# Push-style cleaner for 16-fibre MPO connectors

**Who and why**
- Data-centre technicians must clean a connector before every mating. They need a dry, one-handed tool that works on connectors behind a panel and on loose plugs.
- It is thrown away when empty.

**What it must do**
- Each push draws at least 5 mm of fresh cleaning tape across all 16 fibres (3.875 mm over the row), on faces polished at 8° either way.
- At least 450 cleans.
- Press on the ferrule with 2 to 8 N.
- Need no more than 25 N from the hand, and survive a 30 N push.
- Let the user hear or feel that a clean is complete, see the tape running low, and notice when it has run out.
- Keep dust off the tape. The dust guard comes off with 3 to 10 N and isn't lost during use.

**Limits**
- 240 × 55 × 20 mm and 50 g at most.
- Indoors, −10 to 50 °C; survives a 1 m fall.
- Parks on a vertical steel rack door, or hangs from a strap.

**What it fits**
- MPO adapter: nose 9.49–9.59 × 4.89–4.99 mm, 8 mm long; then 8.44 mm wide to a shoulder 11.2 mm from the tip. Nothing over 12.4 × 7.7 mm within 40 mm of the tip.
- Ferrule: face 6.4 × 2.5 mm, up to 1 mm proud of its plug's nose. Male plugs have 0.55 mm pins, 5.3 mm apart, standing out 3.3 mm.
- Loose plugs: guided by an opening 9.6–9.7 × 5.0–5.1 mm, 5.7–5.9 mm over the keyway.

**Business**
- 200,000 a year; factory cost 3 USD at most, tape included.

**Maker**
- A plastics moulder with hand assembly benches. It has no welding equipment, and can't fold or crease a piece after moulding.

The designer's answer:

## What one push has to deliver

The tip enters the adapter, the ferrule meets the tape, and the grip then moves on over the nozzle. Some of that stroke is lost:

- The tape stands 0.3 mm ahead of the tip and the ferrule up to 1 mm out of its plug, so the pressing head gives 1.3 mm. I allow 2.2 mm.
- The take-up reel turns back by up to one ratchet tooth. With 48 teeth and a full roll of 15.3 mm radius, that is 2π × 15.3 / 48 = 2.0 mm.

5 + 2.2 + 2.0 = 9.2 mm, so the stroke is 10 mm.

Load cases: 30 N along the nozzle at the end of the stroke, up to 8 N on the ferrule, and the fall.

## Moving tape while the nozzle moves too

When the nozzle retreats, the run to a take-up reel in the grip shortens by the stroke. A reel driven by the push must wind that slack before it wipes anything.

| Option | Result with a roll from 8 to 15.3 mm radius |
|---|---|
| Push drives the take-up reel | An empty hub must wind 10 + 5 + 2.2 + 1.05 = 18.25 mm a push, or 2.28 rad. The roll's 73 turns last about 200 cleans; a 5 mm stroke gives about 277. Loses. |
| Fold in the used run, between a roller on the slider and a post on the frame | The fold lengthens by the stroke, whatever the rolls' size. π(15.3² − 8²) / 0.1 = 5,340 mm, or 534 cleans. Chosen. |

The roller's radius is 2.2 mm and the post's 2 mm. Their centres lie 4.3 mm apart across the stroke, so the tape between them runs parallel to it and the feed is 1:1.

## Two reels in a flat grip

Reels stacked on one axle would shorten the grip, but add at least a tape width and a flange: 17 + 4.4 + 1.1 = 22.5 mm, over the 20 mm limit. They lie side by side, 41 mm apart.

The cost aim makes both reels the same moulding, which saves a tool. It also puts the slip clutch into the pinion as three spring arms, instead of adding a spring and washer.

## Winding in the slack

On the return, the slider's rack turns an 18-tooth pinion of 4.5 mm pitch radius by 10 / 4.5 = 2.2 rad. On the bare 8 mm hub that is 17.8 mm of tape; only 10 is needed, and the clutch slips for the rest. A pawl stops the take-up reel from turning back. Its second arm brakes the supply reel.

I estimate the clutch at 9 N·mm, or 2 N at the rack. The return spring (0.45 mm wire, 3 mm outside, 44 coils, about 0.57 N/mm) gives 7 N at rest and 13 N at full stroke. It beats the clutch, and at rest it also exceeds the head spring's 6.3 N maximum, so the head yields before the grip moves.

## Pressing between the guide pins

The pins leave 4.75 mm between them and measure 5.85 mm over their outsides. Tape 4.4 mm wide and prongs 6.2 mm apart each clear them by 0.175 mm, the pad's 4.5 mm body by 0.125 mm, with ramps to lead them past. The pad rocks 11° each way on a round knuckle, so the tip needs no key and goes in either way up.

## Telling the user

- **Done:** a sprung nose on the slider slips off a cam at 9.2 mm and strikes an anvil.
- **Low:** a window over the supply roll, in each face.
- **Empty:** the tape's end stays stuck to its hub, so the fresh run pulls a feeler aside. The arm (18 mm long, 1.4 × 1.3 mm) needs about 0.37 N to move 0.9 mm. With the tape bent 16 to 20° round it, that is 1.1 to 1.3 N of tape pull. Its hook then holds the nozzle 5.5 mm in.

## A dust cap that also guides loose plugs

The cap's far end copies an adapter opening, and the cap parks on a rib at the grip's neck. A living hinge for its cover would have to be folded after moulding, which we can't do. The cover is a separate piece that snaps onto two pivots.

The opening may vary by only 0.1 mm over the 8 mm of a plug's nose. With 0.52° of draft a side, as in the nozzle's long core, 9.7 × 5.1 mm at that depth would grow to about 9.84 × 5.24 mm at the mouth, 0.14 mm too wide. The cap's front core therefore has only 0.15° a side.

## Parking on a door

A 36 mm disc of 0.4 mm bonded NdFeB weighs 1.8 g. Ferrite sheet is weaker for its thickness; 3 mm of it would weigh about 11 g and take the tool past 50 g.

## Pieces

| Piece | Material | Process, and what it asks |
|---|---|---|
| Front and rear shell | ABS, for the fall | Two mould halves and one core each, so the rooms taper |
| Frame, frame cover | Clear ABS | Open-and-shut moulds; all posts and pins along the pull |
| Reel (2) | Clear ABS | One flange, so no slide; gate in a well |
| Pinion, pawl | Acetal, for spring and low friction | Moulded; flat arms |
| Slider | Acetal | Moulded; parting ramps to the middle of stem and rod |
| Roller | Clear ABS | Moulded; one flange |
| Nozzle | ABS | Moulded over a long core held at both ends |
| Head, pad | Acetal | Precision moulding; no parting line on the pad's face |
| Guide cap, cap cover | PP | Moulded; the cap on two cores |
| Return spring, head spring | Spring steel; stainless 304 | Coiled, closed ends |
| Tape, magnet | Microfibre; bonded NdFeB | Bought, both self-adhesive |

## Order of assembly

1. Reels, pawl and pinion go into the frame from above.
2. On the slider: head spring, head, pad, roller, return spring. Lower it into the frame.
3. Thread the tape and stick it to the take-up hub.
4. Press on the frame cover, whose pins have crush ribs since we can't weld. Snap on the nozzle.
5. Slide on the front shell from the tip and the rear shell from behind, until both snap.
6. Stick on the magnet. Snap the cover into the cap half open, and fit the cap.

## Check against the brief

| Target | Verdict |
|---|---|
| 5 mm of tape per push | Met by calculation: 10 − 2.2 − 2.0 = 5.8 mm at worst over the full stroke; only 5.0 mm if the hand stops at the click, with nothing left for the tape's stretch, so the click must come later |
| All 16 fibres | Met for the cores if the ferrule is over 0.6 mm proud, so that the notch centres it. The pad presses 4.2 mm; with 0.18 mm of play the outermost cladding edge can lie 0.02 mm outside it, still under the tape. A shorter ferrule can be 0.08 + 0.1 + 0.08 = 0.26 mm off, its outermost cores 0.04 mm outside: the pad's face must grow |
| 8° polish | Met: 11° each way |
| 450 cleans | 534 by calculation, if friction at the pad makes the clutch slip instead of drawing extra tape; to be tested |
| 2–8 N on the ferrule | To be tested; the spring gives 5.2 N at 1.3 mm, and the tape's pull takes perhaps a third |
| Hand force 25 N | To be tested; estimate 19 N |
| 30 N push | Not shown: about 19 MPa where the nozzle's groove ends push the slider, if both share the load, and 12 MPa where the slider meets the frame. That stop is in line with the lower groove end, which may take nearly all: 38 MPa, close to ABS's yield. The groove ends must be deeper |
| Done, low and empty signals | Provided; click and lock to be tested |
| Dust guard, 3–10 N | Parks on the neck; force to be tested, estimate 5 N; its seal against dust isn't shown and needs a test too |
| 240 × 55 × 20 mm, 50 g | Met: about 210 × 46 × 17 mm, or 51 mm high with the cap's cover open; 44 g |
| −10 to 50 °C, 1 m fall | To be tested |
| Steel door, strap | Strap loop provided; magnet's grip to be tested on the crowned face |
| Adapter nose and slim reach | Met: 9.54 × 4.94 mm, and slim for 50 mm |
| Loose-plug opening | Met at nominal size only: 9.67 × 5.07 mm behind the mouth's chamfer, and 2 × 7.5 × tan 0.15° = 0.04 mm less at 8 mm depth, so 9.63 × 5.03 mm; 5.8 mm over the keyway, and 5.76 mm at that depth. That leaves 0.03 mm each way for moulding, which PP's expansion (about 0.1 mm/m·K) uses up over 30 K. The cap needs a plastic that shrinks and expands less, and the first caps must be measured; they may also stick to the core more |
| 3 USD | Not costed; served by the shared reel, the clutch in the pinion and a tool without screws. Quotes at 200,000 a year must settle it |

Weak spots still open:

- The clutch may vary from 5.5 to 17 N·mm and relax to about 3.5. On a full take-up roll that is only 0.23 N, about what the brake asks at an empty supply hub, so friction round the pad must keep used tape from creeping back. The brake must be made lighter before release.
- The slider stops against the frame's floor only, 4 mm off the axis. It needs a second stop above.
- The keyway's side and width must be checked on a real plug before the cap's mould is cut.

design.py (build123d, millimetres) builds the pieces and their assembly, and ends with product, the parts list, where each made piece names the folder of its shop programs. Its other words: bodies: what moves as one, the first standing still; joins: how the copies of a body hold; joints: a tree, each at 0 in the pose drawn; holds_by: the pair that keeps a setting, or hand, or load; flexible: thin and springy; stops: copies that meet at the end of a range; couples: gears, screws, belts and cables; followers: pushed along until they touch; springs: their two ends; order: each copy with the way it comes from, and how far; show: about six seconds of the product at work; comes_out: pulls right out; slings: cloth or cord fast to two bodies; bends: pressed aside as the other moves; in_place: wound, tied or threaded where it sits; limbs: a latch, tab or flap that bends as part of its piece; yearly: how many are made in a year; spec: the ratings, loads, sizes and flows of such a product; turn: leaves its place by turning. Part 1 of 2:

FILE: design.py
"""Push-type cleaner for 16-fibre MPO connectors. x runs toward the tip, y = 0 on the nozzle's axis, z = 0 midway between the faces."""
from functools import cache
from math import acos, asin, atan2, cos, degrees, dist, pi, radians, sin, tan

from build123d import *


DRAFT, PLAY, SNUG = 0.6, 0.15, 0.1
STROKE = 10
WELL, REEL_GATE, PINION_GATE = 0.35, 7.5, 3  # the gates of reel and pinion lie in wells, so that their stubs rub nothing

# Shells
MID, SKIN, EDGE_R = 8.7, 1.3, 0.7
TAIL, TAIL_R, HUMP, HUMP_R = (22.5, 11.3), 21.6, (64.5, 14), 21.5
WAIST, WAIST_R, KINK, SHOULDER = -12, 5, (101.5, -10.7), (113.5, 13.5)  # the rear shell slides on along WAIST
NECK_END, NECK_H, RIDGE, RIDGE_END = 129.3, 14.6, 3, 126
NECK = {99: (-7, 8.2, 5, 3), 126: (-7, 8.2, 5, 3), NECK_END: (-6.6, 6.8, 5, 4.5)}  # x: (from y, to y, and the radii there)
FIN = {100.5: (-10.6, 5.7, 7.4), 105: (-10.4, 4.9, 7.5), 116: (-9.6, 4.2, 7.4), 125.5: (-6.9, 3, 6.2)}  # x: (y, half height there and at the ridge)
NECK_POCKETS = ({98: (-8, 3.9), 117: (-7.6, 3.5)}, {108: (6.7, 5.3), 126: (6.35, 4.95)})  # core out fin and neck
NECK_RIBS, NECK_RIB_GAP = {107: (15.9, 0.9), 127: (16.4, 1.3)}, 3.4  # cross the pockets, and guide the nozzle's flats
HOLDER_END, HOLDER_Y, HOLDER_W, HOLDER_WEB = 125, (10, 11.8), 3.8, 2.3
SEAM_START, SEAM_KNEE, SEAM_CENTRE, SEAM_R, SEAM_GAP = (21.5, -7.2), 1.3, (63.8, 13.7), 19.7, 0.25
WINDOW, WINDOW_L, WINDOW_W = (33.2, 11.3), 13.2, 6.5
SLOT, SLOT_L, SLOT_W = (52.4, 6.5), 2, 5.6
LOOP_AT, LOOP_OUT, LOOP_W, LOOP_H, LOOP_T = 234, 3.7, (12, 6.5), 3.6, 1.5
MAGNET, MAGNET_D, MAGNET_T, RECESS = (64.7, 11.2), 36, 0.4, 0.3  # NdFeB sheet, since ferrite this thin would not hold on a crowned face
# Half heights of the crowned faces at CROWN_Y, a row for each x
CROWN_Y = (-12, -6, 0, 12, 25, 37)
CROWN = {-1: (3.6, 4.7, 5.4, 5.8, 5.3, 3.9), 9: (4.6, 6, 6.7, 7, 6.5, 4.8), 23: (5.1, 7, 7.65, 7.9, 7.3, 5.5),
         44: (5.1, 7.15, 8.2, 8.5, 8.1, 6.3), 67: (5.1, 7.15, 8.2, 8.5, 8.1, 6.3), 91: (5.1, 7.15, 8.1, 7.7, 6, 4),
         114: (5.1, 7.1, 7.9, 6.1, 3.5, 2), 130: (5.1, 7.1, 7.8, 5.2, 2.5, 1.5)}
FRONT_ROOM = {19: (4.1, 6.05, 7.15, 7.5, 7.1, 5.3), 70: (3.6, 5.55, 6.65, 7, 6.6, 4.8), 90: (3.4, 5.35, 6.45, 6.4, 4.9, 3),
              114: (3.1, 5.1, 6.2, 4.8, 2.4, 1)}
REAR_ROOM = {-1: (2.4, 3.5, 4.2, 4.6, 4.1, 2.7), 9: (3.4, 4.7, 5.4, 5.75, 5.3, 3.6), 23: (4.1, 5.7, 6.3, 6.55, 6.1, 4.3),
             44: (5, 6.5, 7.05, 7.2, 6.8, 5), 67: (5.6, 7, 7.4, 7.5, 7, 5.2)}

# Frame and its cover
WALL, FLOOR, CEILING, FRAME_SIDE, FRAME_END = 1.15, -3.6, 3.95, -7.35, 100
SUPPLY, TAKE_UP, FEED_POST = (23.5, 13.5), (64.5, 16), (95, 7.85)
BAY_R, AXLE_R, POST_R, PIN_D, PIN_SLOT, PIN_L = 17.6, 2, 2, 1.6, 2, 2.7
CRUSH = 0.2  # a pressed pin is so much under its hole, and so much over it across its V-shaped crush ribs
FRAME_NOSE, SIDE_RIBS = ((FRAME_END, 12), (87.3, 19.8)), ((96, -7.5, 1.4), (99.3, 13.3, 2.9))  # x, y and length of the ribs that centre the frame in the shell
GUSSET, GUSSET_Y = (4.5, 1.3), 2.8
PANE_TOP, BARB_TOP, BARB = (7.15, 7.7), 7.85, 0.55
FRONT_RUNNERS, REAR_RUNNERS = ((58, 95, 0), (50, 72, 22), (47, 62, SLOT[1])), ((14, 24, 3), (14, 38, 22))  # from x, to x, at y

# Tape, reels, pawl and drive
TAPE_W, TAPE_T, ROLL_R, USED_R = 4.4, 0.1, 15.3, 8.4  # the roll holds 534 strokes
REEL_R, DRUM_R, HUB_R, BORE_R, SLEEVE_R = 16, 7, 8, 2.1, 3.2
FLANGE_Z, SLEEVE_TOP, HUB_TOP, RATCHET_TEETH, RATCHET_DEPTH = (-3.45, -2.35), -1.4, 2.35, 48, 0.5
MODULE, TEETH, BACKLASH, RACK_TEETH, DECK = 0.5, 18, 0.08, 11, (2.5, 3.8)  # the teeth stay inside the clutch arms, also when these are bent
PITCH_R, PITCH = MODULE * TEETH / 2, MODULE * pi
ARMS, ARM_R, ARM_T, ARM_TOP, ARM_SWEEP, ARM_PRELOAD = 3, 6.2, 0.85, 1.7, 95, 0.55  # the slip clutch winds with about 9 N mm, and 3.5 once it has relaxed
PAWL = ((SUPPLY[0] + TAKE_UP[0]) / 2, (SUPPLY[1] + TAKE_UP[1]) / 2)
PAWL_T, PAWL_Z, PAWL_AT, PAWL_PEG, STOP_PRELOAD = (0.8, 1.3), (-3.5, -2.3), 225, (6.5, -59), 0.3
SHOE_L, SHOE_AT, SHOE_PRELOAD = 3, 220, 0.6  # the brake's shoe bridges the ratchet's teeth, and drags with about 2 N mm
KEY_L, KEY_W, KEY_H, KEY_TURN, KEY_OFF = 13, 1.8, 2.8, 65, -1.5  # off centre, so that the pawl goes in one way only

# Slider
SPRING_D, SPRING_WIRE, SPRING_FREE, SPRING_X, SPRING_Y, ROD_D, ROD_L = 3, 0.45, 46.5, (43, 77), -4.6, 1.8, 40
ROLLER, ROLLER_R, ROLLER_PIN, STEM_T, STEM_H = (89.5, 3.55), 2.2, 2, 2.4, 6.6
CLICK_ROOT, CLICK_NOSE, CLICK_T, CLICK_LIFT, CLICK_AT = 82, (97, -4.4), 1.5, 1, 9.2  # the nose slips off its cam at that stroke
BLADE_L, BLADE_W, BLADE_H, BLADE_RAMP, ANVIL_L, ANVIL_GAP = 2.6, 0.9, 1.5, 1.15, 2, 0.9
FEELER, FEELER_R, FEELER_ROOT, FEELER_T = (46.5, 0.2), 1.5, 64.5, 1.4  # a tape that has run out pulls it aside
LOCK_AT, LOCK_HOOK, LOCK_GAP = 5.5, 0.8, 0.9  # its hook then holds the slider at that stroke

# Nozzle: its tip is an MPO plug's nose without the key; ahead of the blend it is smaller than the plug's sleeve (12.4 x 7.7)
NOZZLE_R, NOZZLE_W, NOZZLE_WIDE, NOZZLE_STEP, NOZZLE_BLEND, NOZZLE_END = (5.85, 5.55), 7.2, 9.8, 146.5, (2, 11), 190.5
NOSE_D, NOSE_W, NOSE_NECK, NOSE_L, TIP, NOTCH_L = 9.54, 4.94, 8.44, 8, 201.7, 3.8  # the tip lies as deep in the cap as a plug's nose stands out of its sleeve
MOUTH_H, MOUTH_L, MOUTH_LEAD = 6.6, 1.6, 0.3  # takes the end of an MT ferrule, 6.4 x 2.5
PLUG_X, PLUG_L, PLUG_H, CATCH_X, CATCH_L = FRAME_END + STROKE, 16, 9.4, 113, 3.4
NOZZLE_START, SLIT_L, SLIT_W = PLUG_X + 0.6, 18, 1.5  # the plug meets the frame first, and so backs the snap
TUBE_END, TUBE_R, TUBE_W, TUBE_WIDE, THROAT_X, THROAT = 186.5, 3.7, 4, 5.6, 188.5, (3.06, 6.2)  # the throat clears a male plug's guide pins

# Head and pad, for an MT-16 ferrule (TIA-604-18): fibres over 3.9, between guide pins of 0.55 at 5.3 that stand out 3.3
FACE, HEAD_L, HEAD_TRAVEL, LANE, WING = TIP + 0.2, 19, 2.2, TAPE_W + 0.1, (1.2, 6.9)
RAILS = (THROAT[0] - 0.16, THROAT[1] - 0.16)
PAD_L, PAD_R, PAD_PROUD, PIN_ROOM = 3.4, 0.25, 0.35, (1.7, 1)
HEEL_L, HEEL_W = 2, 2.6  # the pad is narrower where it enters the throat, so that it still rocks there
KNUCKLE, KNUCKLE_D, KNUCKLE_NECK, ROCK = 2.8, 1.1, 0.6, 11  # so far behind the face, the tape's pull and its drag on the ferrule balance
HEAD_SPRING_D, HEAD_WIRE, HEAD_SPRING_FREE, HEAD_SPRING_L = 2, 0.35, 16, 13
STEM_END, PEG_L = FACE - HEAD_L - HEAD_SPRING_L, (HEAD_SPRING_L - HEAD_TRAVEL) / 2

# Guide cap: its bore is an MPO-16 adapter's opening (TIA-604-18), with the keyway off centre
CAP_R, CAP_W, CAP_L, CAP_SLOT, SOCKET_D, SOCKET_W = 6.3, 8.4, 18.7, (6.6, 2), 9.67, 5.07
SOCKET_DRAFT = 0.15  # with DRAFT, the opening would leave its limits within the length of a plug's nose
KEYWAY_H, KEYWAY_W, KEYWAY_Z = 5.8, 2.9, -1.6
TONGUE_X, TONGUE_W, TONGUE_T, TONGUE_GAP = (3, 9.6), 6.2, 1.2, 0.9  # behind the cover; it lets the cap go at about 5 N
BUMP_X, BUMP_H, BUMP_W = 3.8, 0.35, 3  # on the tongue, for a dimple in the nose
PIVOT, PIVOT_D, PIVOT_HOLE, BAR_D = (3, -5.2), 1.4, 1.55, 1.6
PIVOT_FLATS, LUG_SLOT = 1, 0.85  # the pivots snap into the lugs by their flats, only with the cover half open
LUG_R, LUG_Z, LUG_ROOT, LUG_PINCH = 1.5, (5.1, 6), -3.3, 0.22
LID_T, LID_H, LID_R, PANEL_H, LID_OPEN = 1.4, 13.2, 2, 12, 180
CAP_RIM = CAP_W / 2 - (CAP_L - PIVOT[0]) * tan(radians(DRAFT))
BEAD_L, BEAD_H, BEAD_RAMP, BEAD_W, HOOK_L = 0.9, 0.5, 0.3, 7, 1.4  # keep the cover shut against about 5 N


def polar(centre, r, angle):
    return centre[0] + r * cos(radians(angle)), centre[1] + r * sin(radians(angle))


def heading(a, b):
    return degrees(atan2(b[1] - a[1], b[0] - a[0]))


PAWL_TURN = heading(SUPPLY, TAKE_UP)
KEY = Rot(Z=KEY_TURN) * Pos(KEY_OFF)


def block(x, y, z, mode=Mode.ADD):
    """A box between two x, two y and two z."""
    with Locations((sum(x) / 2, sum(y) / 2, sum(z) / 2)):
        Box(*[abs(v[1] - v[0]) for v in (x, y, z)], mode=mode)


def both(size):
    return -size / 2, size / 2


def barrel(r, width):
    """A circle with two flats: the section of an MPO plug."""
    with BuildSketch() as section:
        Circle(r)
        Rectangle(width, 3 * r, mode=Mode.INTERSECT)
    return section.sketch


def drawn(sketch, z0, z1):
    """The sketch at z0, narrowing by the draft toward z1."""
    with BuildPart() as part:
        extrude(sketch, abs(z1 - z0), dir=(0, 0, 1), taper=DRAFT)
        if z1 < z0:
            mirror(about=Plane.XY, mode=Mode.REPLACE)
    return Pos(0, 0, z0) * part.part


def flare(length):
    """How much a side of a long core grows over that length."""
    return length * tan(radians(0.52))


def crowned(rows, less=0, ruled=False):
    """All that lies between the two crowned faces."""
    with BuildPart() as part:
        for x, heights in rows.items():
            with BuildSketch(Plane.YZ.offset(x)):
                with BuildLine():
                    top, under = [Spline(*[(y, way * (h - less)) for y, h in zip(CROWN_Y, heights)]) for way in (1, -1)]
                    Line(top @ 0, under @ 0)
                    Line(top @ 1, under @ 1)
                make_face()
        loft(ruled=ruled)
    return part.part


@cache
def grip():
    """The outside of both shells."""
    with BuildPart() as part:
        with BuildSketch() as plan:
            with BuildLine():
                hump = CenterArc(HUMP, HUMP_R, 45, 92)
                start, end = [heading(TAIL, p) + way * degrees(acos(TAIL_R / dist(TAIL, p))) for p, way in ((tuple(hump @ 1)[:2], 1), (KINK, -1))]
                tail = CenterArc(TAIL, TAIL_R, start, 360 + end - start)
                Line(tail @ 0, hump @ 1)
                TangentArc(hump @ 0, SHOULDER, tangent=-(hump % 0))
                Polyline(tail @ 1, KINK, (KINK[0] + 3.5, -6), (RIDGE_END, -RIDGE), (RIDGE_END, RIDGE), (SHOULDER[0] + 1, RIDGE + 0.5), SHOULDER)
            make_face()
            fillet(plan.vertices().sort_by_distance(hump @ 1)[0], WAIST_R)
            fillet(plan.vertices().filter_by(lambda v: v.X > KINK[0] - 1), 1.5)
        extrude(amount=MID + 1, taper=1)
        mirror(about=Plane.XY)
        add(crowned(CROWN), mode=Mode.INTERSECT)
        fillet([e for e in part.edges() if min(abs(v.Z) for v in e.vertices()) > 1], EDGE_R)
    return part.part


def ahead_of_seam(gap=0):
    """The front shell's side of the seam."""
    (x, y), rear = SEAM_CENTRE, SEAM_CENTRE[0] - SEAM_R
    with BuildPart() as part:
        with BuildSketch():
            with BuildLine():
                Polyline((rear, y), (rear, SEAM_KNEE), SEAM_START, (SEAM_START[0], -40), (160, -40), (160, 70), (x, 70), (x, y + SEAM_R))
                CenterArc(SEAM_CENTRE, SEAM_R, 90, 90)
            make_face()
            if gap:
                offset(amount=gap, kind=Kind.INTERSECTION)
        extrude(amount=40, both=True)
    return part.part


@cache
def front_room():
    """The hollow of the front shell, which narrows toward the neck."""
    rear, stop, end = min(FRONT_ROOM) + 1, FRAME_END + PLAY, SHOULDER[0] - SKIN
    lean, side = tan(radians(DRAFT)), TAIL[1] - TAIL_R + SKIN - 0.1
    with BuildPart() as part:
        with BuildSketch():
            with BuildLine():
                hump = CenterArc(HUMP, HUMP_R - SKIN, 45, 45 - DRAFT)
                slope = TangentArc(hump @ 0, (end, SHOULDER[1] - SKIN), tangent=-(hump % 0))
                Polyline(hump @ 1, (rear, (hump @ 1).Y + lean * (HUMP[0] - rear)), (rear, side),
                         (stop, side + lean * (stop - rear)), (stop, 0), (end, 1), slope @ 1)
            make_face()
        extrude(amount=MID, both=True)
        add(crowned(FRONT_ROOM, ruled=True), mode=Mode.INTERSECT)
        for pocket in NECK_POCKETS:
            for x, (y, h) in pocket.items():
                with BuildSketch(Plane.YZ.offset(x)), Locations((y / 2, 0)):
                    RectangleRounded(abs(y), 2 * h, 1)
            loft()
        for z in both(NECK_RIB_GAP):
            for x, size in NECK_RIBS.items():
                with BuildSketch(Plane.YZ.offset(x)), Locations((0, z)):
                    Rectangle(*size)
            loft(mode=Mode.SUBTRACT)
        for x in (NECK_END, FRAME_END - 2):
            more = SNUG + flare(NECK_END - x)
            with BuildSketch(Plane.YZ.offset(x)):
                add(barrel(NOZZLE_R[0] + more, NOZZLE_WIDE + 2 * more))
        loft()
    return part.part


@cache
def rear_room():
    """The hollow of the rear shell, which widens along WAIST."""
    with BuildPart() as part:
        with BuildSketch():
            with BuildLine():
                tail = CenterArc(TAIL, TAIL_R - SKIN, 90 + WAIST + DRAFT, 180 - 2 * DRAFT)
                Polyline(tail @ 0, tail @ 0 - 40 * (tail % 0), (66, -11.5), tail @ 1 + 10 * (tail % 1), tail @ 1)
            make_face()
            with Locations(HUMP):
                Circle(HUMP_R - SKIN)
        extrude(amount=MID, both=True)
        add(crowned(REAR_ROOM), mode=Mode.INTERSECT)
        fillet(part.edges().filter_by(lambda e: abs(e.center().Z) > 1 and e.bounding_box().max.X < HUMP[0] - 10), 0.5)
    return part.part


@cache
def front_outside():
    with BuildPart() as part:
        for x, (y0, y1, r0, r1) in NECK.items():
            with BuildSketch(Plane.YZ.offset(x)) as neck:
                Polygon((y0, 0), (y0 + 0.15, -NECK_H / 2), (y1 - 0.15, -NECK_H / 2), (y1, 0), (y1 - 0.15, NECK_H / 2), (y0 + 0.15, NECK_H / 2), align=None)
                fillet(neck.vertices().group_by(Axis.X)[1], r0)
                fillet(neck.vertices().filter_by(lambda v: v.X > y1 - 1 and abs(v.Y) > 1), r1)
        loft(ruled=True)
        fillet(part.edges().group_by(Axis.X)[-1], 0.4)
        for x, (y, h, top) in FIN.items():
            with BuildSketch(Plane.YZ.offset(x)) as fin:
                Polygon((y, 0), (y + 0.1, -h), (-RIDGE, -top), (-RIDGE, top), (y + 0.1, h), align=None)
                fillet(fin.vertices().group_by(Axis.X)[1], 1)
        loft(ruled=True)
        add(grip())
        # Cap holder: the cap's slot springs onto its web
        for end, width, y in ((HOLDER_END - 1.5, HOLDER_WEB, (0, HOLDER_Y[0] + 1)), (HOLDER_END, HOLDER_W, HOLDER_Y)):
            with BuildSketch(Plane.XZ.offset(-y[1])), Locations((SHOULDER[0] - 1, 0)):
                SlotOverall(2 * (end - SHOULDER[0] + 1), width)
                Rectangle(20, 20, align=(Align.MAX, Align.CENTER), mode=Mode.SUBTRACT)
            extrude(amount=y[1] - y[0])
        add(ahead_of_seam(), mode=Mode.INTERSECT)
        with Locations(SLOT):  # in both faces; the lower one lies under the magnet
            Box(SLOT_L, SLOT_W, 3 * MID, mode=Mode.SUBTRACT)
        add(under_disc(MAGNET_D + 0.6, RECESS), mode=Mode.SUBTRACT)
    return part.part


def make_front_shell():
    with BuildPart() as shell:
        add(front_outside())
        add(front_room(), mode=Mode.SUBTRACT)
    return shell.part


@cache
def rear_outside():
    with BuildSketch() as loop:  # for a strap
        Polygon((-LOOP_W[0] / 2, -1.5), (LOOP_W[0] / 2, -1.5), (LOOP_W[1] / 2, LOOP_OUT), (-LOOP_W[1] / 2, LOOP_OUT), align=None)
        fillet(loop.vertices().group_by(Axis.Y)[-1], 2)
        with Locations((0, (LOOP_OUT - LOOP_T) / 2)):
            SlotOverall(LOOP_W[1] - LOOP_T, LOOP_OUT - LOOP_T - 0.1, mode=Mode.SUBTRACT)
    with BuildPart() as part:
        extrude(Pos(*polar(TAIL, TAIL_R, LOOP_AT)) * Rot(Z=LOOP_AT - 90) * loop.sketch, LOOP_H / 2, both=True)
        fillet(part.edges().filter_by(Plane.XY).filter_by(lambda e: abs(e.center().Z) > 1), 0.4)
        add(grip())
        add(ahead_of_seam(SEAM_GAP), mode=Mode.SUBTRACT)
        with Locations(WINDOW):
            Box(WINDOW_L, WINDOW_W, 3 * MID, mode=Mode.SUBTRACT)
    return part.part


def make_rear_shell():
    with BuildPart() as shell:
        add(rear_outside())
        add(rear_room(), mode=Mode.SUBTRACT)
    return shell.part


def under_disc(d, depth):
    """A disc at the magnet's place, from below up to that depth in the underside."""
    with BuildPart() as part:
        with Locations(MAGNET):
            Cylinder(d / 2, MID + 1, align=(Align.CENTER, Align.CENTER, Align.MAX))
        add(crowned(CROWN, depth), mode=Mode.SUBTRACT)
    return part.part


def make_magnet():
    with BuildPart() as magnet:
        add(under_disc(MAGNET_D, RECESS))
        add(crowned(CROWN, RECESS - MAGNET_T), mode=Mode.INTERSECT)
    return magnet.part


def frame_plan(inset=0):
    with BuildSketch() as plan:
        with BuildLine():
            rear = CenterArc(SUPPLY, BAY_R, 90 + WAIST, 162 - WAIST)
            front = CenterArc(TAKE_UP, BAY_R, 45, 101)
            Line(rear @ 0, front @ 1)
            Polyline(rear @ 1, ((rear @ 1).X + ((rear @ 1).Y - FRAME_SIDE) / tan(radians(30)), FRAME_SIDE),
                     (FRAME_END, FRAME_SIDE), *FRAME_NOSE, front @ 0)
        make_face()
        if inset:
            offset(amount=-inset, kind=Kind.INTERSECTION)
    return plan.sketch


def pane(z, way, inset=0):
    """The ramped pane that snaps into a window of the rear shell, or with an inset its hollow."""
    half = WINDOW_L / 2 - PLAY - inset
    with BuildPart() as part:
        with BuildSketch(Plane.XZ.offset(-WINDOW[1])), Locations((WINDOW[0], 0)):
            Polygon((-half, z), (half, z), (half - 0.05, way * (PANE_TOP[1] - inset)), (0.05 - half, way * (PANE_TOP[0] - inset)), align=None)
        extrude(amount=WINDOW_W / 2 - PLAY - inset, both=True)
    return part.part


def barb(z, way):
    """Snaps into a slot of the front shell, and takes the hand's push from it."""
    half = SLOT_L / 2 - PLAY
    with BuildPart() as part:
        with BuildSketch(Plane.XZ.offset(-SLOT[1])), Locations((SLOT[0], 0)):
            Polygon((-half, z), (half, z), (half - 0.05, way * (BARB_TOP - 0.85)), (0.4 - half, way * BARB_TOP), (0.04 - half, way * BARB_TOP), align=None)
        extrude(amount=SLOT_W / 2 - PLAY, both=True)
    return part.part


def runners(z, way):
    """Ribs from z outward, on which the shells ride; one of them braces the barb."""
    with BuildPart() as part:
        for ribs, room in ((FRONT_RUNNERS, crowned(FRONT_ROOM, PLAY / 2, ruled=True)), (REAR_RUNNERS, crowned(REAR_ROOM, PLAY / 2))):
            for x0, x1, y in ribs:
                add(Solid.make_box(x1 - x0, WALL, MID, Plane((x0, y - WALL / 2, z if way > 0 else z - MID))) & room)
    return part.part


def blade():
    """The click's nose, and the cam that it passes on one side on the push and on the other on its way back."""
    x, y, land = BLADE_L / 2, BLADE_W / 2, 0.12
    with BuildSketch() as plan:
        Polygon((-x, y), (-x, y - land), (BLADE_RAMP - x, -y), (x, -y), (x, land - y), (x - BLADE_RAMP, y), align=None)
    return plan.sketch

def make_frame():
    wall_y, channel = FRAME_SIDE + WALL, SPRING_Y + SPRING_D / 2 + SNUG
    cam = (CLICK_NOSE[0] + BLADE_L - CLICK_AT, CLICK_NOSE[1] + CLICK_LIFT - BLADE_W)
    with BuildPart() as frame:
        extrude(frame_plan(), -WALL)
        add(drawn(frame_plan(), 0, CEILING - FLOOR))
        add(drawn(frame_plan(WALL), CEILING - FLOOR, 0), mode=Mode.SUBTRACT)
        fillet(frame.faces().filter_by(Plane.XY).sort_by(Axis.Z)[1].edges(), 0.3)
    with BuildPart() as tray:
        add(Pos(0, 0, FLOOR) * frame.part)
        with BuildSketch(mode=Mode.PRIVATE) as posts:
            with Locations(SUPPLY, TAKE_UP):
                Circle(AXLE_R)
            with Locations(FEED_POST):
                Circle(POST_R)
            for x, y, length in SIDE_RIBS:
                with Locations((x, y)):
                    Rectangle(WALL, length)
        add(drawn(posts.sketch, FLOOR, CEILING))
        with BuildSketch(Plane.XY.offset(CEILING)):  # a hole and two slots for the cover's pins
            with Locations(TAKE_UP):
                Circle(PIN_D / 2)
            with Locations(*[Pos(*p) * Rot(Z=heading(TAKE_UP, p)) for p in (SUPPLY, FEED_POST)]):
                SlotOverall(PIN_SLOT, PIN_D)
        extrude(amount=-PIN_L - 0.3, mode=Mode.SUBTRACT)
        with Locations(*[(*p, FLOOR) for p in (SUPPLY, TAKE_UP)]):  # thrust collars
            Cylinder(SLEEVE_R, FLANGE_Z[0] - FLOOR, align=(Align.CENTER, Align.CENTER, Align.MIN))
        with Locations(*[(*p, FLOOR - WALL) for p in (SUPPLY, TAKE_UP, FEED_POST)]):  # cored from below
            Cone(0.85, 0.8, 4.2, align=(Align.CENTER, Align.CENTER, Align.MIN), mode=Mode.SUBTRACT)
        key = Plane(Pos(*PAWL, FLOOR) * Rot(Z=PAWL_TURN) * KEY)  # the pawl's key, with crush ribs at both ends
        with BuildSketch(key):
            SlotOverall(KEY_L - CRUSH, KEY_W - CRUSH)
        extrude(amount=KEY_H)
        with BuildSketch(key), GridLocations(KEY_L - KEY_W, 0, 2, 1):
            RegularPolygon((KEY_W + CRUSH) / 2, 4)
        extrude(amount=KEY_H - 0.6)
        # Channel of the return spring: its side also backs the rack, and its seat is forked for the slider's rod
        seat = SPRING_X[0] - 1.5
        with BuildSketch(mode=Mode.PRIVATE) as rib:
            Polygon((seat, wall_y - 0.3), (SPRING_X[0], wall_y - 0.3), (SPRING_X[0], channel), (CLICK_ROOT, channel),
                    (CLICK_ROOT, channel + WALL), (seat, channel + WALL), align=None)
        add(drawn(rib.sketch, FLOOR, CEILING))
        block((SPRING_X[1] - STROKE - 0.5, CLICK_ROOT), (channel, channel + WALL), (DECK[0] - PLAY, CEILING), Mode.SUBTRACT)
        with BuildSketch(Plane.YZ.offset(seat)), Locations((SPRING_Y, 0)):
            Circle(ROD_D / 2 + SNUG)
            Trapezoid(ROD_D + 2 * SNUG, CEILING, 92, align=(Align.CENTER, Align.MIN))
        extrude(amount=SPRING_X[0] - seat, mode=Mode.SUBTRACT)
        # Click: the cam on its plinth, and the anvil that the nose strikes
        plinth, drop = DECK[0] - PLAY - BLADE_H, cam[0] - BLADE_L / 2
        for x, length, y, top in ((cam[0], BLADE_L + 0.2, cam[1] + BLADE_W / 2 + 0.1, plinth),
                                  (drop - ANVIL_GAP - ANVIL_L / 2, ANVIL_L, CLICK_NOSE[1] - BLADE_W / 2 + PLAY, DECK[0] - PLAY)):
            with BuildSketch(mode=Mode.PRIVATE) as foot, Locations((x, y)):
                Rectangle(length, y - wall_y + 0.3, align=(Align.CENTER, Align.MAX))
            add(drawn(foot.sketch, FLOOR, top))
        extrude(Pos(*cam, plinth) * blade(), BLADE_H)
        # Gate for the stem and the tape
        with BuildSketch(Plane.YZ.offset(FRAME_END + 1)):
            low, high, sill = STEM_T / 2 + PLAY, STEM_T / 2 + 0.7, FLANGE_Z[1]
            Polygon((-low, FLOOR), (low, FLOOR), (low, sill - 0.1), (high, sill), (high + 0.1, CEILING), (-high - 0.1, CEILING), (-high, sill), (-low, sill - 0.1), align=None)
        extrude(amount=-WALL - 2, mode=Mode.SUBTRACT)
        with BuildSketch(mode=Mode.PRIVATE) as gusset, Locations((FRAME_END - WALL + 0.5, GUSSET_Y)):  # braces the slider's stop
            Rectangle(*GUSSET, align=(Align.MAX, Align.CENTER))
        add(drawn(gusset.sketch, FLOOR, DECK[0] - 2 * PLAY))
        add(runners(FLOOR - WALL / 2, -1))
        add(barb(FLOOR - WALL, -1))
        add(pane(FLOOR - WALL, -1))
        add(pane(FLOOR, -1, WALL), mode=Mode.SUBTRACT)
    return tray.part


def make_frame_cover():
    top = CEILING + WALL
    with BuildPart() as cover:
        extrude(Pos(0, 0, CEILING) * frame_plan(0.5), WALL)
        chamfer(cover.edges().group_by(Axis.Z)[-1], 0.7)
        pins = [Pos(*p) * Rot(Z=heading(TAKE_UP, p)) for p in (SUPPLY, TAKE_UP, FEED_POST)]  # with crush ribs, pressed into the axles and the feed post
        with BuildSketch(Plane.XY.offset(CEILING)), Locations(*pins):
            Circle((PIN_D - CRUSH) / 2)
        extrude(amount=-PIN_L)
        chamfer(cover.edges().group_by(Axis.Z)[0], 0.3)
        with BuildSketch(Plane.XY.offset(CEILING)), Locations(*pins):
            RegularPolygon((PIN_D + CRUSH) / 2, 4)
        extrude(amount=0.6 - PIN_L)
        with BuildSketch(Plane.XY.offset(CEILING)):  # ribs that keep the reels and their rolls down
            for centre, first in ((SUPPLY, 120), (TAKE_UP, 30)):
                with Locations(centre), PolarLocations((DRUM_R + ROLL_R) / 2, 3, first, 180):
                    Rectangle(ROLL_R - DRUM_R + 1, 1)
            with Locations((FEELER[0] + FEELER_R - LOCK_AT, FEELER[1] + FEELER_R + LOCK_HOOK + LOCK_GAP)):  # tooth for the feeler's hook
                Polygon((0, 0), (2, 0), (3.5, 1.3), (0.25, 1.3), align=None)
        extrude(amount=DECK[0] - CEILING)
        with BuildSketch(mode=Mode.PRIVATE) as pegs, Locations(PAWL), PolarLocations(PAWL_PEG[0], 2, PAWL_TURN + PAWL_PEG[1]):  # keep the pawl's arms down
            Circle(0.9)
        add(drawn(pegs.sketch, CEILING, PAWL_Z[1] + PLAY))
        add(runners(top - WALL / 2, 1))
        add(barb(top, 1))
        add(pane(top, 1))
        add(pane(CEILING, 1, WALL), mode=Mode.SUBTRACT)
    return cover.part


def make_reel():
    """Supply and take-up reel are alike."""
    step = 360 / RATCHET_TEETH
    with BuildPart() as reel:
        with BuildSketch(Plane.XY.offset(FLANGE_Z[0])):  # the flange's rim is the ratchet
            Polygon(*[polar((0, 0), r, k * step + a) for k in range(RATCHET_TEETH)
                      for r, a in ((REEL_R - RATCHET_DEPTH, 0), (REEL_R, 0), (REEL_R, 1), (REEL_R - RATCHET_DEPTH, step - 1))], align=None)
        extrude(amount=FLANGE_Z[1] - FLANGE_Z[0])
        with BuildSketch(Plane.XZ) as hub:  # the tape's hub is hollow: the drum for the pinion's arms
            low = FLANGE_Z[1]
            Polygon((0, low - 0.5), (HUB_R + 0.5, low - 0.5), (HUB_R + 0.5, low), (HUB_R + 0.04, low), (HUB_R, HUB_TOP), (DRUM_R + 0.4, HUB_TOP), (DRUM_R, HUB_TOP - 0.5),
                    (DRUM_R - 0.04, low), (SLEEVE_R, low), (SLEEVE_R, SLEEVE_TOP), (0, SLEEVE_TOP), align=None)
            fillet(hub.vertices().group_by(Axis.Y)[1].sort_by(Axis.X)[:3], 0.3)
        revolve(axis=Axis.Z)
        Hole(BORE_R)
        with Locations((REEL_GATE, 0, FLANGE_Z[0])):
            Cylinder(1, 2 * WELL, mode=Mode.SUBTRACT)
    return reel.part


def make_pinion():
    base, root, tip = PITCH_R * cos(radians(20)), PITCH_R - 1.25 * MODULE, PITCH_R + MODULE
    involute = lambda r: degrees(tan(acos(base / r)) - acos(base / r))
    half = lambda r: degrees((PITCH - BACKLASH) / 4 / PITCH_R) + involute(PITCH_R) - involute(max(r, base))
    with BuildSketch() as tooth:
        with BuildLine():
            flanks = [ThreePointArc(*[polar((0, 0), r, way * half(r)) for r in (base, PITCH_R, tip)]) for way in (-1, 1)]
            Line(flanks[0] @ 1, flanks[1] @ 1)
            Polyline(flanks[0] @ 0, *[polar((0, 0), root - 0.2, way * (half(root) + 1.5)) for way in (-1, 1)], flanks[1] @ 0)
        make_face()
    with BuildSketch() as arm:  # a spoke, and a curved spring whose shoe presses on the drum
        with Locations(((SLEEVE_R - 0.5 + ARM_R) / 2, 0)):
            Rectangle(ARM_R - SLEEVE_R + 0.5, 1.4)
        SlotArc(Edge.make_circle(ARM_R, start_angle=-3, end_angle=ARM_SWEEP), ARM_T)
        with Locations(polar((0, 0), DRUM_R + ARM_PRELOAD - 0.7, ARM_SWEEP)):
            Circle(0.7)
    with BuildPart() as pinion:
        with BuildSketch(Plane.XY.offset(ARM_TOP)):
            Circle(root)
            with PolarLocations(0, TEETH, -90):
                add(tooth.sketch)
        extrude(amount=DECK[1] - ARM_TOP)
        with BuildSketch(Plane.XY.offset(ARM_TOP)) as spider:
            Circle(SLEEVE_R)
            with PolarLocations(0, ARMS):
                add(arm.sketch)
            fillet(spider.vertices().filter_by(lambda v: dist((v.X, v.Y), (0, 0)) < ARM_R - ARM_T / 2 + 0.01 and 6 < heading((0, 0), (v.X, v.Y)) % (360 / ARMS) < 20), 0.5)
        extrude(amount=SLEEVE_TOP + 0.1 - ARM_TOP)
        with Locations((0, 0, SLEEVE_TOP + 0.1)):  # a chamfer leads the shoes into the drum
            Cone(DRUM_R, 2 * DRUM_R, DRUM_R, align=(Align.CENTER, Align.CENTER, Align.MIN), mode=Mode.INTERSECT)
        with BuildSketch(mode=Mode.PRIVATE) as bore:  # follows the axle's draft
            Circle(BORE_R)
        add(drawn(bore.sketch, FLOOR, CEILING), mode=Mode.SUBTRACT)
        with Locations((0, -PINION_GATE, DECK[1])):
            Cylinder(0.7, 2 * WELL, mode=Mode.SUBTRACT)
    return pinion.part


def make_pawl():
    """A light arm keeps the take-up reel from turning back; a stiffer one presses its shoe on the supply reel."""
    reel, inner, point = (dist(SUPPLY, TAKE_UP) / 2, 0), REEL_R - SHOE_PRELOAD, REEL_R - RATCHET_DEPTH - STOP_PRELOAD
    back = REEL_R + 0.3 + PAWL_T[0] / 2 - STOP_PRELOAD, REEL_R + 0.3 + PAWL_T[1] / 2
    tooth = [polar(reel, r, PAWL_AT + a) for r, a in ((back[0], -4.8), (back[0], -0.2), (point, -0.2), (point, -0.9))]
    shoe = [polar(polar(reel, r, SHOE_AT), along, SHOE_AT + 90) for r, along in ((back[1], -SHOE_L), (back[1], SHOE_L / 2), (inner, SHOE_L / 2), (inner, -SHOE_L / 2))]
    with BuildPart() as pawl:
        for turn, thick, r, tip in zip((0, 180), PAWL_T, back, (tooth, shoe)):
            root, end = (0, -1.6), polar(reel, r, PAWL_AT - 1.5)
            with BuildSketch(Plane.XY.offset(PAWL_Z[0]).rotated((0, 0, turn))):
                SlotCenterPoint(((root[0] + end[0]) / 2, (root[1] + end[1]) / 2), end, thick)
                Polygon(*tip, align=None)
            extrude(amount=PAWL_Z[1] - PAWL_Z[0])
        with BuildSketch(Plane.XY.offset(FLOOR)), Locations(KEY):
            SlotOverall(KEY_L + 2.4, KEY_W + 2.4)
        extrude(amount=KEY_H)
        with BuildSketch(Plane.XY.offset(FLOOR)), Locations(KEY):
            SlotOverall(KEY_L, KEY_W)
        extrude(amount=KEY_H, mode=Mode.SUBTRACT)
    return pawl.part


def peg():
    """Its root grips the head spring's end coils; the two pegs meet at the end of the head's travel."""
    r = HEAD_SPRING_D / 2 - HEAD_WIRE
    with BuildPart() as part:
        Cone(r + 0.04, r - 0.12, PEG_L, align=(Align.CENTER, Align.CENTER, Align.MIN))
    return part.part


def make_slider():
    lug, side, front = FRAME_SIDE + WALL + 0.05, SPRING_Y + SPRING_D / 2 + WALL + SNUG + 0.03, FRAME_END - WALL
    (nose, arm), arm_half, feeler = CLICK_NOSE, CLICK_T / 2, FEELER[1] + FEELER_R
    rack = TAKE_UP[0] - 2.5 * PITCH, TAKE_UP[0] + (RACK_TEETH - 2.5) * PITCH
    line, flank, shelf = TAKE_UP[1] - PITCH_R, tan(radians(20)), ROLLER[1] + ROLLER_R
    with BuildPart() as slider:
        with BuildSketch(Plane.XY.offset(DECK[0])) as deck:  # click arm along one edge, rack along the other, and the feeler's arm at the rear
            Polygon((FEELER_ROOT, side), (SPRING_X[1], side), (SPRING_X[1], lug), (CLICK_ROOT, lug), (CLICK_ROOT, arm - arm_half),
                    (nose + BLADE_L / 2, arm - arm_half), (nose + BLADE_L / 2, arm + arm_half), (CLICK_ROOT, arm + arm_half),
                    (CLICK_ROOT, arm + arm_half + 1.3), (front, arm + arm_half + 1.3), (front, ROLLER[1]), (ROLLER[0] + 3, ROLLER[1]), (ROLLER[0] + 1, shelf),
                    (rack[1] + 5, shelf), (rack[1] + 0.5, line - 1.25 * MODULE), (rack[0] - 1, line - 1.25 * MODULE), (rack[0] - 1, feeler + 1.3),
                    (FEELER_ROOT, feeler + 1.3), (FEELER_ROOT, feeler), (FEELER[0], feeler), (FEELER[0], feeler - FEELER_T), (FEELER_ROOT, feeler - FEELER_T), align=None)
            fillet(deck.vertices().filter_by(lambda v: min(abs(v.X - CLICK_ROOT), abs(v.X - FEELER_ROOT)) < 0.01 and v.Y > lug + 0.1), 0.5)
            with Locations(FEELER):
                Circle(FEELER_R)
                Polygon((0, 0), (FEELER_R - 0.4, 0), (FEELER_R, FEELER_R + LOCK_HOOK), (0.6, FEELER_R + LOCK_HOOK), (-1, 1), align=None)
            with Locations((rack[0], line)), GridLocations(PITCH, 0, RACK_TEETH, 1, align=Align.MIN):
                half = (PITCH - BACKLASH) / 4
                Polygon(*[(way * (half - h * flank), h) for way, h in ((-1, -1.25 * MODULE), (1, -1.25 * MODULE), (1, MODULE), (-1, MODULE))], align=None)
        extrude(amount=DECK[1] - DECK[0])
        extrude(Pos(*CLICK_NOSE, DECK[0]) * blade(), -BLADE_H)
        with BuildSketch(mode=Mode.PRIVATE) as posts:
            with Locations(ROLLER):
                Circle(ROLLER_PIN / 2)
            with Locations(FEELER):
                Circle(FEELER_R - 0.05)
        add(drawn(posts.sketch, DECK[0], -STEM_H / 2))
        with BuildSketch(Plane.XZ.offset(-SPRING_Y)), Locations((SPRING_X[1], 0)):  # gusseted lug and rod for the return spring
            Polygon((0, DECK[0]), (0, -SPRING_D / 2), (1.5, -SPRING_D / 2), (CLICK_ROOT - SPRING_X[1], DECK[0]), align=None)
        extrude(amount=SPRING_D / 2 - SNUG, both=True)
        with BuildSketch(Plane.YZ.offset(SPRING_X[1])), Locations((SPRING_Y, 0)):
            Circle(ROD_D / 2)
        extrude(amount=-ROD_L)
        chamfer(slider.edges().group_by(Axis.X)[0], 0.4)
        # Stem, with the plug and barbs for the nozzle and the head spring's peg
        with BuildSketch(Plane.XZ):
            start, end, catch, crest = ROLLER[0] + ROLLER_R + 1, NOZZLE_START + PLUG_L, CATCH_X + 0.2, PLUG_H / 2 + BARB
            plug = lambda x: (x, PLUG_H / 2 - (x - NOZZLE_START) * tan(radians(DRAFT)))
            Polygon((start, 0), (STEM_END, 0), (STEM_END - 0.05, STEM_H / 2), (end, STEM_H / 2), plug(end), plug(CATCH_X + CATCH_L - 0.1), (catch + 1.2, crest), (catch, crest),
                    plug(catch), plug(PLUG_X), (PLUG_X, STEM_H / 2), (start + 0.1, STEM_H / 2), align=None)
            mirror(about=Plane.XZ)
        stem = extrude(amount=STEM_T / 2, both=True, mode=Mode.PRIVATE)
        with BuildSketch(Plane.YZ):
            Polygon(*[(way * (STEM_T / 2 - abs(z) * tan(radians(DRAFT))), z) for way, z in ((1, -6), (1, 0), (1, 6), (-1, 6), (-1, 0), (-1, -6))], align=None)
        add(stem & extrude(amount=STEM_END + 1, mode=Mode.PRIVATE))
        add(Plane.YZ.offset(STEM_END - 0.02) * peg())
    return slider.part


def make_roller():
    """Turns the used tape back on the slider; its flange and the slider's deck keep the tape on it."""
    bore, foot, top = ROLLER_PIN / 2 + SNUG, FLOOR + PLAY, DECK[0] - PLAY
    with BuildPart() as roller:
        with BuildSketch(Plane.XZ):
            Polygon((bore - 0.06, foot), (ROLLER_R + 0.5, foot), (ROLLER_R + 0.5, FLANGE_Z[1] - 0.1), (ROLLER_R, FLANGE_Z[1]),
                    (ROLLER_R - 0.05, top), (bore + 0.3, top), (bore, top - 0.3), align=None)
        revolve(axis=Axis.Z)
    return roller.part


@cache
def nozzle_bore():
    """From the rear up to the notch: grooves whose ends push the slider's plug, a funnel into the throat, and slots whose ends stop the head's wings."""
    with BuildPart() as part:
        for x, width in ((NOZZLE_START, TUBE_WIDE), (NOZZLE_STEP - 1, TUBE_WIDE), (NOZZLE_STEP + NOZZLE_BLEND[0], TUBE_W), (TUBE_END, TUBE_W)):
            with BuildSketch(Plane.YZ.offset(x)):
                add(barrel(TUBE_R + flare(TUBE_END - x), width + 2 * flare(TUBE_END - x)))
        for x in (THROAT_X, TIP - NOTCH_L):
            with BuildSketch(Plane.YZ.offset(x)):
                Rectangle(*[size + 2 * (TIP - NOTCH_L - x) * tan(radians(DRAFT)) for size in THROAT])
        loft(ruled=True)
        for x, length, size in ((NOZZLE_START, PLUG_L, (STEM_T + 0.4, PLUG_H + PLAY)), (TUBE_END, THROAT_X - TUBE_END, (WING[0] + 0.3, WING[1] + 0.3))):
            with BuildSketch(Plane.YZ.offset(x)):
                Rectangle(*size)
            extrude(amount=length, taper=DRAFT)
    return part.part


def bump(y, more=0):
    """The bump on the cap's tongue at that y, or with more its dimple: a long ramp to go on, a steep one to hold."""
    with BuildPart() as part:
        with BuildSketch(), Locations((BUMP_X, y)):
            Polygon((-0.75 - more, -0.05), (BUMP_H + 0.15, -0.05), (0.1, BUMP_H), (-0.1 - more, BUMP_H), align=None)
        extrude(amount=BUMP_W / 2 + more, both=True)
    return part.part


def make_nozzle():
    datum, rear = TIP - NOSE_L, flare(NECK_END - NOZZLE_START)  # in the neck its flats and shoulders follow the bore's draft
    with BuildPart() as nozzle:
        with BuildSketch():
            Polygon((NOZZLE_START, 0), (TIP, 0), (TIP, NOSE_D / 2 - 0.4), (TIP - 0.7, NOSE_D / 2), (datum + 0.4, NOSE_D / 2), (datum - 0.4, NOSE_NECK / 2), (NOZZLE_END, NOSE_NECK / 2),
                    (NOZZLE_END, NOZZLE_R[1] - 0.4), (NOZZLE_END - 0.4, NOZZLE_R[1]), (NOZZLE_STEP + NOZZLE_BLEND[0], NOZZLE_R[1]),
                    (NOZZLE_STEP, NOZZLE_R[0]), (NECK_END, NOZZLE_R[0]), (NOZZLE_START, NOZZLE_R[0] + rear), align=None)
        revolve(axis=Axis.X)
        with BuildSketch():  # the flats
            with BuildLine():
                blend = TangentArc((NOZZLE_STEP + NOZZLE_BLEND[1], NOZZLE_W / 2), (NOZZLE_STEP + NOZZLE_BLEND[0], NOZZLE_W / 2 + 0.5), tangent=(-1, 0))
                Polyline((NOZZLE_START, 0), (NOZZLE_START, NOZZLE_WIDE / 2 + rear), (NECK_END, NOZZLE_WIDE / 2), (NOZZLE_STEP, NOZZLE_WIDE / 2), blend @ 1)
                Polyline(blend @ 0, (NOZZLE_END, NOZZLE_W / 2), (NOZZLE_END, NOSE_W / 2),
                         (TIP - 0.7, NOSE_W / 2), (TIP, NOSE_W / 2 - 0.3), (TIP, 0))
                mirror(about=Plane.XZ)
            make_face()
        extrude(amount=NOZZLE_R[0] + 0.02, both=True, mode=Mode.INTERSECT)
        add(nozzle_bore(), mode=Mode.SUBTRACT)
        with BuildSketch(Plane.XZ):
            with BuildLine():  # the notch: its two prongs guard the pad, lead the guide pins in and centre the ferrule
                Polyline((TIP - NOTCH_L, 0), (TIP - NOTCH_L, THROAT[1] / 2), (TIP - MOUTH_L - 2 * MOUTH_LEAD, THROAT[1] / 2), (TIP - MOUTH_L, MOUTH_H / 2),
                         (TIP - 2 * MOUTH_LEAD, MOUTH_H / 2), (TIP, MOUTH_H / 2 + MOUTH_LEAD), (TIP, 0))
                mirror(about=Plane.XZ)
            make_face()
            with Locations((NOZZLE_START, 0)):  # slits that make two springy jaws, and their windows for the barbs
                SlotOverall(2 * SLIT_L, SLIT_W)
            with Locations((CATCH_X + CATCH_L / 2, 0)), GridLocations(0, PLUG_H + 1.8, 1, 2):
                Rectangle(CATCH_L, 2)
        extrude(amount=NOZZLE_R[0], both=True, mode=Mode.SUBTRACT)
        with Locations(*[Pos(NOZZLE_END) * Rot(X=turn) for turn in (0, 180)]):
            add(bump(-NOSE_W / 2, 0.3), mode=Mode.SUBTRACT)
    return nozzle.part

def make_head():
    """Slides in the throat, with a lane for the tape on each side; its front stops the pad's rocking. The pad's face is at x = 0."""
    front = -PAD_L - HEEL_W / 2 * sin(radians(ROCK))
    with BuildPart() as head:
        with BuildSketch(Plane.YZ.offset(front)):
            Rectangle(*RAILS)
        extrude(amount=-HEAD_L - front, taper=-DRAFT)
        for way in (1, -1):
            block((-HEAD_L, front), (way * STEM_T / 2, way * STEM_T), both(LANE), Mode.SUBTRACT)
        block((-HEAD_L, THROAT_X - FACE), both(WING[0]), both(WING[1]))
        with BuildSketch(), Locations((-KNUCKLE, 0)):
            Circle(KNUCKLE_D / 2)
            Rectangle(KNUCKLE, KNUCKLE_NECK, align=(Align.MAX, Align.CENTER))
        extrude(amount=TAPE_W / 2, both=True)
        add(Pos(-HEAD_L) * Rot(Y=-90) * peg())
    return head.part


def make_pad():
    """Presses the tape on the ferrule, and rocks to its 8 degree polish. Four ears keep the tape on; the guide pins pass between them."""
    with BuildPart() as pad:
        with BuildSketch(Plane.YZ.offset(-PAD_PROUD)):
            Rectangle(STEM_T, LANE)
        extrude(amount=PAD_PROUD)
        fillet(pad.edges().filter_by(Axis.Z).group_by(Axis.X)[-1], PAD_R)
        with BuildSketch(Plane.XZ):  # ramps for the guide pins
            Polygon((-PAD_PROUD, -LANE / 2), (0, 0.15 - LANE / 2), (0, LANE / 2 - 0.15), (-PAD_PROUD, LANE / 2), align=None)
        extrude(amount=STEM_T, both=True, mode=Mode.INTERSECT)
        with BuildSketch(Plane.YZ.offset(-PAD_L)):
            Rectangle(*RAILS)
            with GridLocations(STEM_T + 1, 0, 2, 1):
                Rectangle(1, LANE, mode=Mode.SUBTRACT)
        extrude(amount=PAD_L - PAD_PROUD)
        for way in (1, -1):
            block((-PAD_L, HEEL_L - PAD_L), (way * HEEL_W / 2, way * HEEL_W), both(2 * LANE), Mode.SUBTRACT)
        with BuildSketch(Plane.XY.offset(LANE / 2), Plane.XY.offset(-LANE / 2 - 1)):
            add(pin_room())
        extrude(amount=1, mode=Mode.SUBTRACT)
        add(keyhole(), mode=Mode.SUBTRACT)
    return pad.part


def pin_room():
    """Between the pad's ears: wider at the front, where the pad swings further."""
    with BuildSketch() as plan:
        Polygon((-PAD_PROUD, 0), (-PAD_PROUD, PIN_ROOM[0] / 2), (-KNUCKLE, PIN_ROOM[1] / 2), (-PAD_L, PIN_ROOM[1] / 2 - 0.05), (-PAD_L, 0), align=None)
        mirror(about=Plane.XZ)
    return plan.sketch


def keyhole(reach=LANE):
    """The pad slides sideways onto the head's knuckle."""
    with BuildPart() as part:
        with BuildSketch(), Locations((-KNUCKLE, 0)):
            Circle((KNUCKLE_D + SNUG) / 2)
            Rectangle(KNUCKLE, KNUCKLE_NECK + 0.28, align=(Align.MAX, Align.CENTER))
        extrude(amount=reach, both=True)
    return part.part


def make_spring(d, wire, length):
    with BuildPart() as spring:
        with BuildSketch():
            Circle(d / 2)
            Circle(d / 2 - wire, mode=Mode.SUBTRACT)
        extrude(amount=length)
    return spring.part


def make_return_spring():
    return make_spring(SPRING_D, SPRING_WIRE, SPRING_X[1] - SPRING_X[0])


def make_head_spring():
    return make_spring(HEAD_SPRING_D, HEAD_WIRE, HEAD_SPRING_L)


def make_tape():
    """From the full roll over the pad, back round the slider's roller, and round the feed post to the take-up reel."""
    t, corner = TAPE_T / 2, STEM_T / 2 - PAD_R
    bends = [(SUPPLY, ROLL_R - 2 * t), ((FACE - PAD_R, -corner), PAD_R + t), ((FACE - PAD_R, corner), PAD_R + t),
             (ROLLER, -ROLLER_R - t), (FEED_POST, POST_R + t), (TAKE_UP, USED_R - 2 * t)]
    with BuildPart() as tape:
        with BuildSketch():
            with BuildLine():
                run = None
                for (a, ra), (b, rb) in zip(bends, bends[1:]):
                    side = heading(a, b) - degrees(asin((rb - ra) / dist(a, b))) - 90
                    if run:
                        TangentArc(run @ 1, polar(a, ra, side), tangent=run % 1)
                    run = Line(polar(a, ra, side), polar(b, rb, side))
                offset(amount=t, side=Side.BOTH)
            make_face()
            for centre, r in ((SUPPLY, ROLL_R), (TAKE_UP, USED_R)):
                with Locations(centre):
                    Circle(r)
                    Circle(HUB_R + 0.02, mode=Mode.SUBTRACT)
        extrude(amount=TAPE_W / 2, both=True)
    return tape.part


@cache
def cap_socket():
    """The cap's bore: its nominal size behind the mouth's chamfer, and narrowest at the tongue's bump, where the two cores meet."""
    more = lambda x: (max(x, BUMP_X) - CAP_L + 0.5) * tan(radians(SOCKET_DRAFT)) + flare(max(BUMP_X - x, 0))
    side = lambda half: [(0, 0), (CAP_L, 0), (CAP_L, half + 0.25), *[(x, half + more(x)) for x in (CAP_L - 0.5, BUMP_X, 0.8)], (0, half + 0.25)]
    with BuildPart() as part:
        with BuildSketch():
            Polygon(*side(SOCKET_D / 2), align=None)
        revolve(axis=Axis.X)
        with BuildSketch():
            Polygon(*side(SOCKET_W / 2), align=None)
            mirror(about=Plane.XZ)
        extrude(amount=CAP_R, both=True, mode=Mode.INTERSECT)
        with BuildSketch(Plane.YZ.offset(CAP_L)), Locations((0, KEYWAY_Z)):
            Rectangle(KEYWAY_H - SOCKET_W / 2 + more(CAP_L), KEYWAY_W, align=(Align.MIN, Align.CENTER))
        extrude(amount=-NOSE_L - 0.5, taper=SOCKET_DRAFT)
        add(bump(-SOCKET_W / 2 - more(BUMP_X)), mode=Mode.SUBTRACT)
    return part.part


def make_guide_cap():
    x, y = PIVOT
    with BuildPart() as cap:
        with BuildSketch(), Locations(PIVOT):  # two forked lugs, with gussets toward the rear
            root = (-x, LUG_ROOT - y)
            Polygon((-x, -y), root, polar((0, 0), LUG_R, heading((0, 0), root) + degrees(acos(LUG_R / dist((0, 0), root)))), (LUG_R, 0), (LUG_R, -y), align=None)
            Circle(LUG_R)
            Circle(PIVOT_HOLE / 2, mode=Mode.SUBTRACT)
            SlotOverall(PIVOT_HOLE + 0.8, LUG_SLOT, 90, mode=Mode.SUBTRACT)
            Polygon((0, -0.4), (-LUG_R, -0.4 - LUG_R), (LUG_R, -0.4 - LUG_R), align=None, mode=Mode.SUBTRACT)
        extrude(amount=LUG_Z[1], both=True)
        block((x - BAR_D / 2 - PLAY, CAP_L), (-CAP_W, 0), both(2 * LUG_Z[0]), Mode.SUBTRACT)
        with BuildSketch(Plane.YZ):  # the gussets pinch the open cover
            Polygon((0, 0), (0, LUG_Z[0] - LUG_PINCH), (y, LUG_Z[0] - LUG_PINCH), (y - 0.7, LUG_Z[0]), (-CAP_W, LUG_Z[0]), (-CAP_W, 0), align=None)
            mirror(about=Plane.XZ)
        extrude(amount=x, mode=Mode.SUBTRACT)
        with BuildSketch(Plane.YZ.offset(x)) as section:
            add(barrel(CAP_R, CAP_W))
        extrude(amount=CAP_L - x, taper=DRAFT)
        extrude(section.sketch, -x)
        with BuildSketch(), Locations((CAP_L, CAP_RIM)):  # bead for the cover's hook
            Polygon((0, -0.1), (0, BEAD_H - 0.2), (-0.2, BEAD_H), (BEAD_RAMP - BEAD_L, BEAD_H), (-BEAD_L - 0.06, -0.1), align=None)
        extrude(amount=BEAD_W / 2, both=True)
        add(cap_socket(), mode=Mode.SUBTRACT)
        with BuildSketch(Plane.XZ):  # slot for the holder's web
            with BuildLine():
                end = CenterArc((CAP_SLOT[0] - CAP_SLOT[1] / 2, 0), CAP_SLOT[1] / 2, -89, 178)
                Polyline(end @ 0, (0, -CAP_SLOT[1] / 2 - 0.1), (0, CAP_SLOT[1] / 2 + 0.1), end @ 1)
            make_face()
        extrude(amount=CAP_W, dir=(0, 1, 0), mode=Mode.SUBTRACT)
        with BuildSketch(Plane.XZ), Locations((TONGUE_X[1], 0)):  # the tongue is cut free, and thinned from outside
            length = TONGUE_X[1] - TONGUE_X[0]
            Rectangle(length + TONGUE_GAP, TONGUE_W + 2 * TONGUE_GAP, align=(Align.MAX, Align.CENTER))
            Rectangle(length, TONGUE_W, align=(Align.MAX, Align.CENTER), mode=Mode.SUBTRACT)
        extrude(amount=CAP_W, dir=(0, -1, 0), mode=Mode.SUBTRACT)
        block(TONGUE_X, (-CAP_W, -NOSE_W / 2 - TONGUE_T), both(TONGUE_W), Mode.SUBTRACT)
    return cap.part


def make_cap_cover():
    (x, y), rim = PIVOT, CAP_RIM + 0.05
    face, top, outer, inner, bar = CAP_L + 0.05, rim + BEAD_H + 0.9, y - LID_T / 2, y + LID_T / 2, LUG_Z[0] - SNUG
    with BuildPart() as cover:
        with BuildSketch():  # side panel, lid, and a hook that springs over the cap's bead
            behind = CAP_L - BEAD_L
            Polygon((x, outer), (face + LID_T - 0.4, outer), (face + LID_T, outer + 0.4), (face + LID_T, top - 0.4), (face + LID_T - 0.4, top), (face - HOOK_L, top),
                    (face - HOOK_L, rim + 0.3), (face - HOOK_L + 0.2, rim), (behind, rim), (behind + BEAD_RAMP, rim + BEAD_H), (face, rim + BEAD_H), (face, inner), (x, inner), align=None)
        extrude(amount=LID_H / 2, taper=DRAFT)
        block((0, face - 0.1), (outer - 1, inner + 1), (PANEL_H / 2, LID_H), Mode.SUBTRACT)
        block((0, 2 * x - 0.5), (outer - 1, inner + 1), (bar, LID_H), Mode.SUBTRACT)
        with Locations(PIVOT):
            Cone(BAR_D / 2, PIVOT_D / 2, bar, align=(Align.CENTER, Align.CENTER, Align.MIN))
        with BuildSketch(Plane.XY.offset(bar)), Locations(PIVOT):
            Circle(PIVOT_D / 2)
            Rectangle(BAR_D, PIVOT_FLATS, mode=Mode.INTERSECT)
        extrude(amount=LUG_Z[1] - bar)
        mirror(about=Plane.XY)
        with BuildSketch(Plane.YZ) as lid, Locations((outer - 1, 0)):
            Rectangle(top + 1.05 - outer, LID_H - 0.1, align=(Align.MIN, Align.CENTER))
            fillet(lid.vertices().group_by(Axis.X)[-1], LID_R)
        extrude(amount=face + 2 * LID_T, mode=Mode.INTERSECT)
    return cover.part
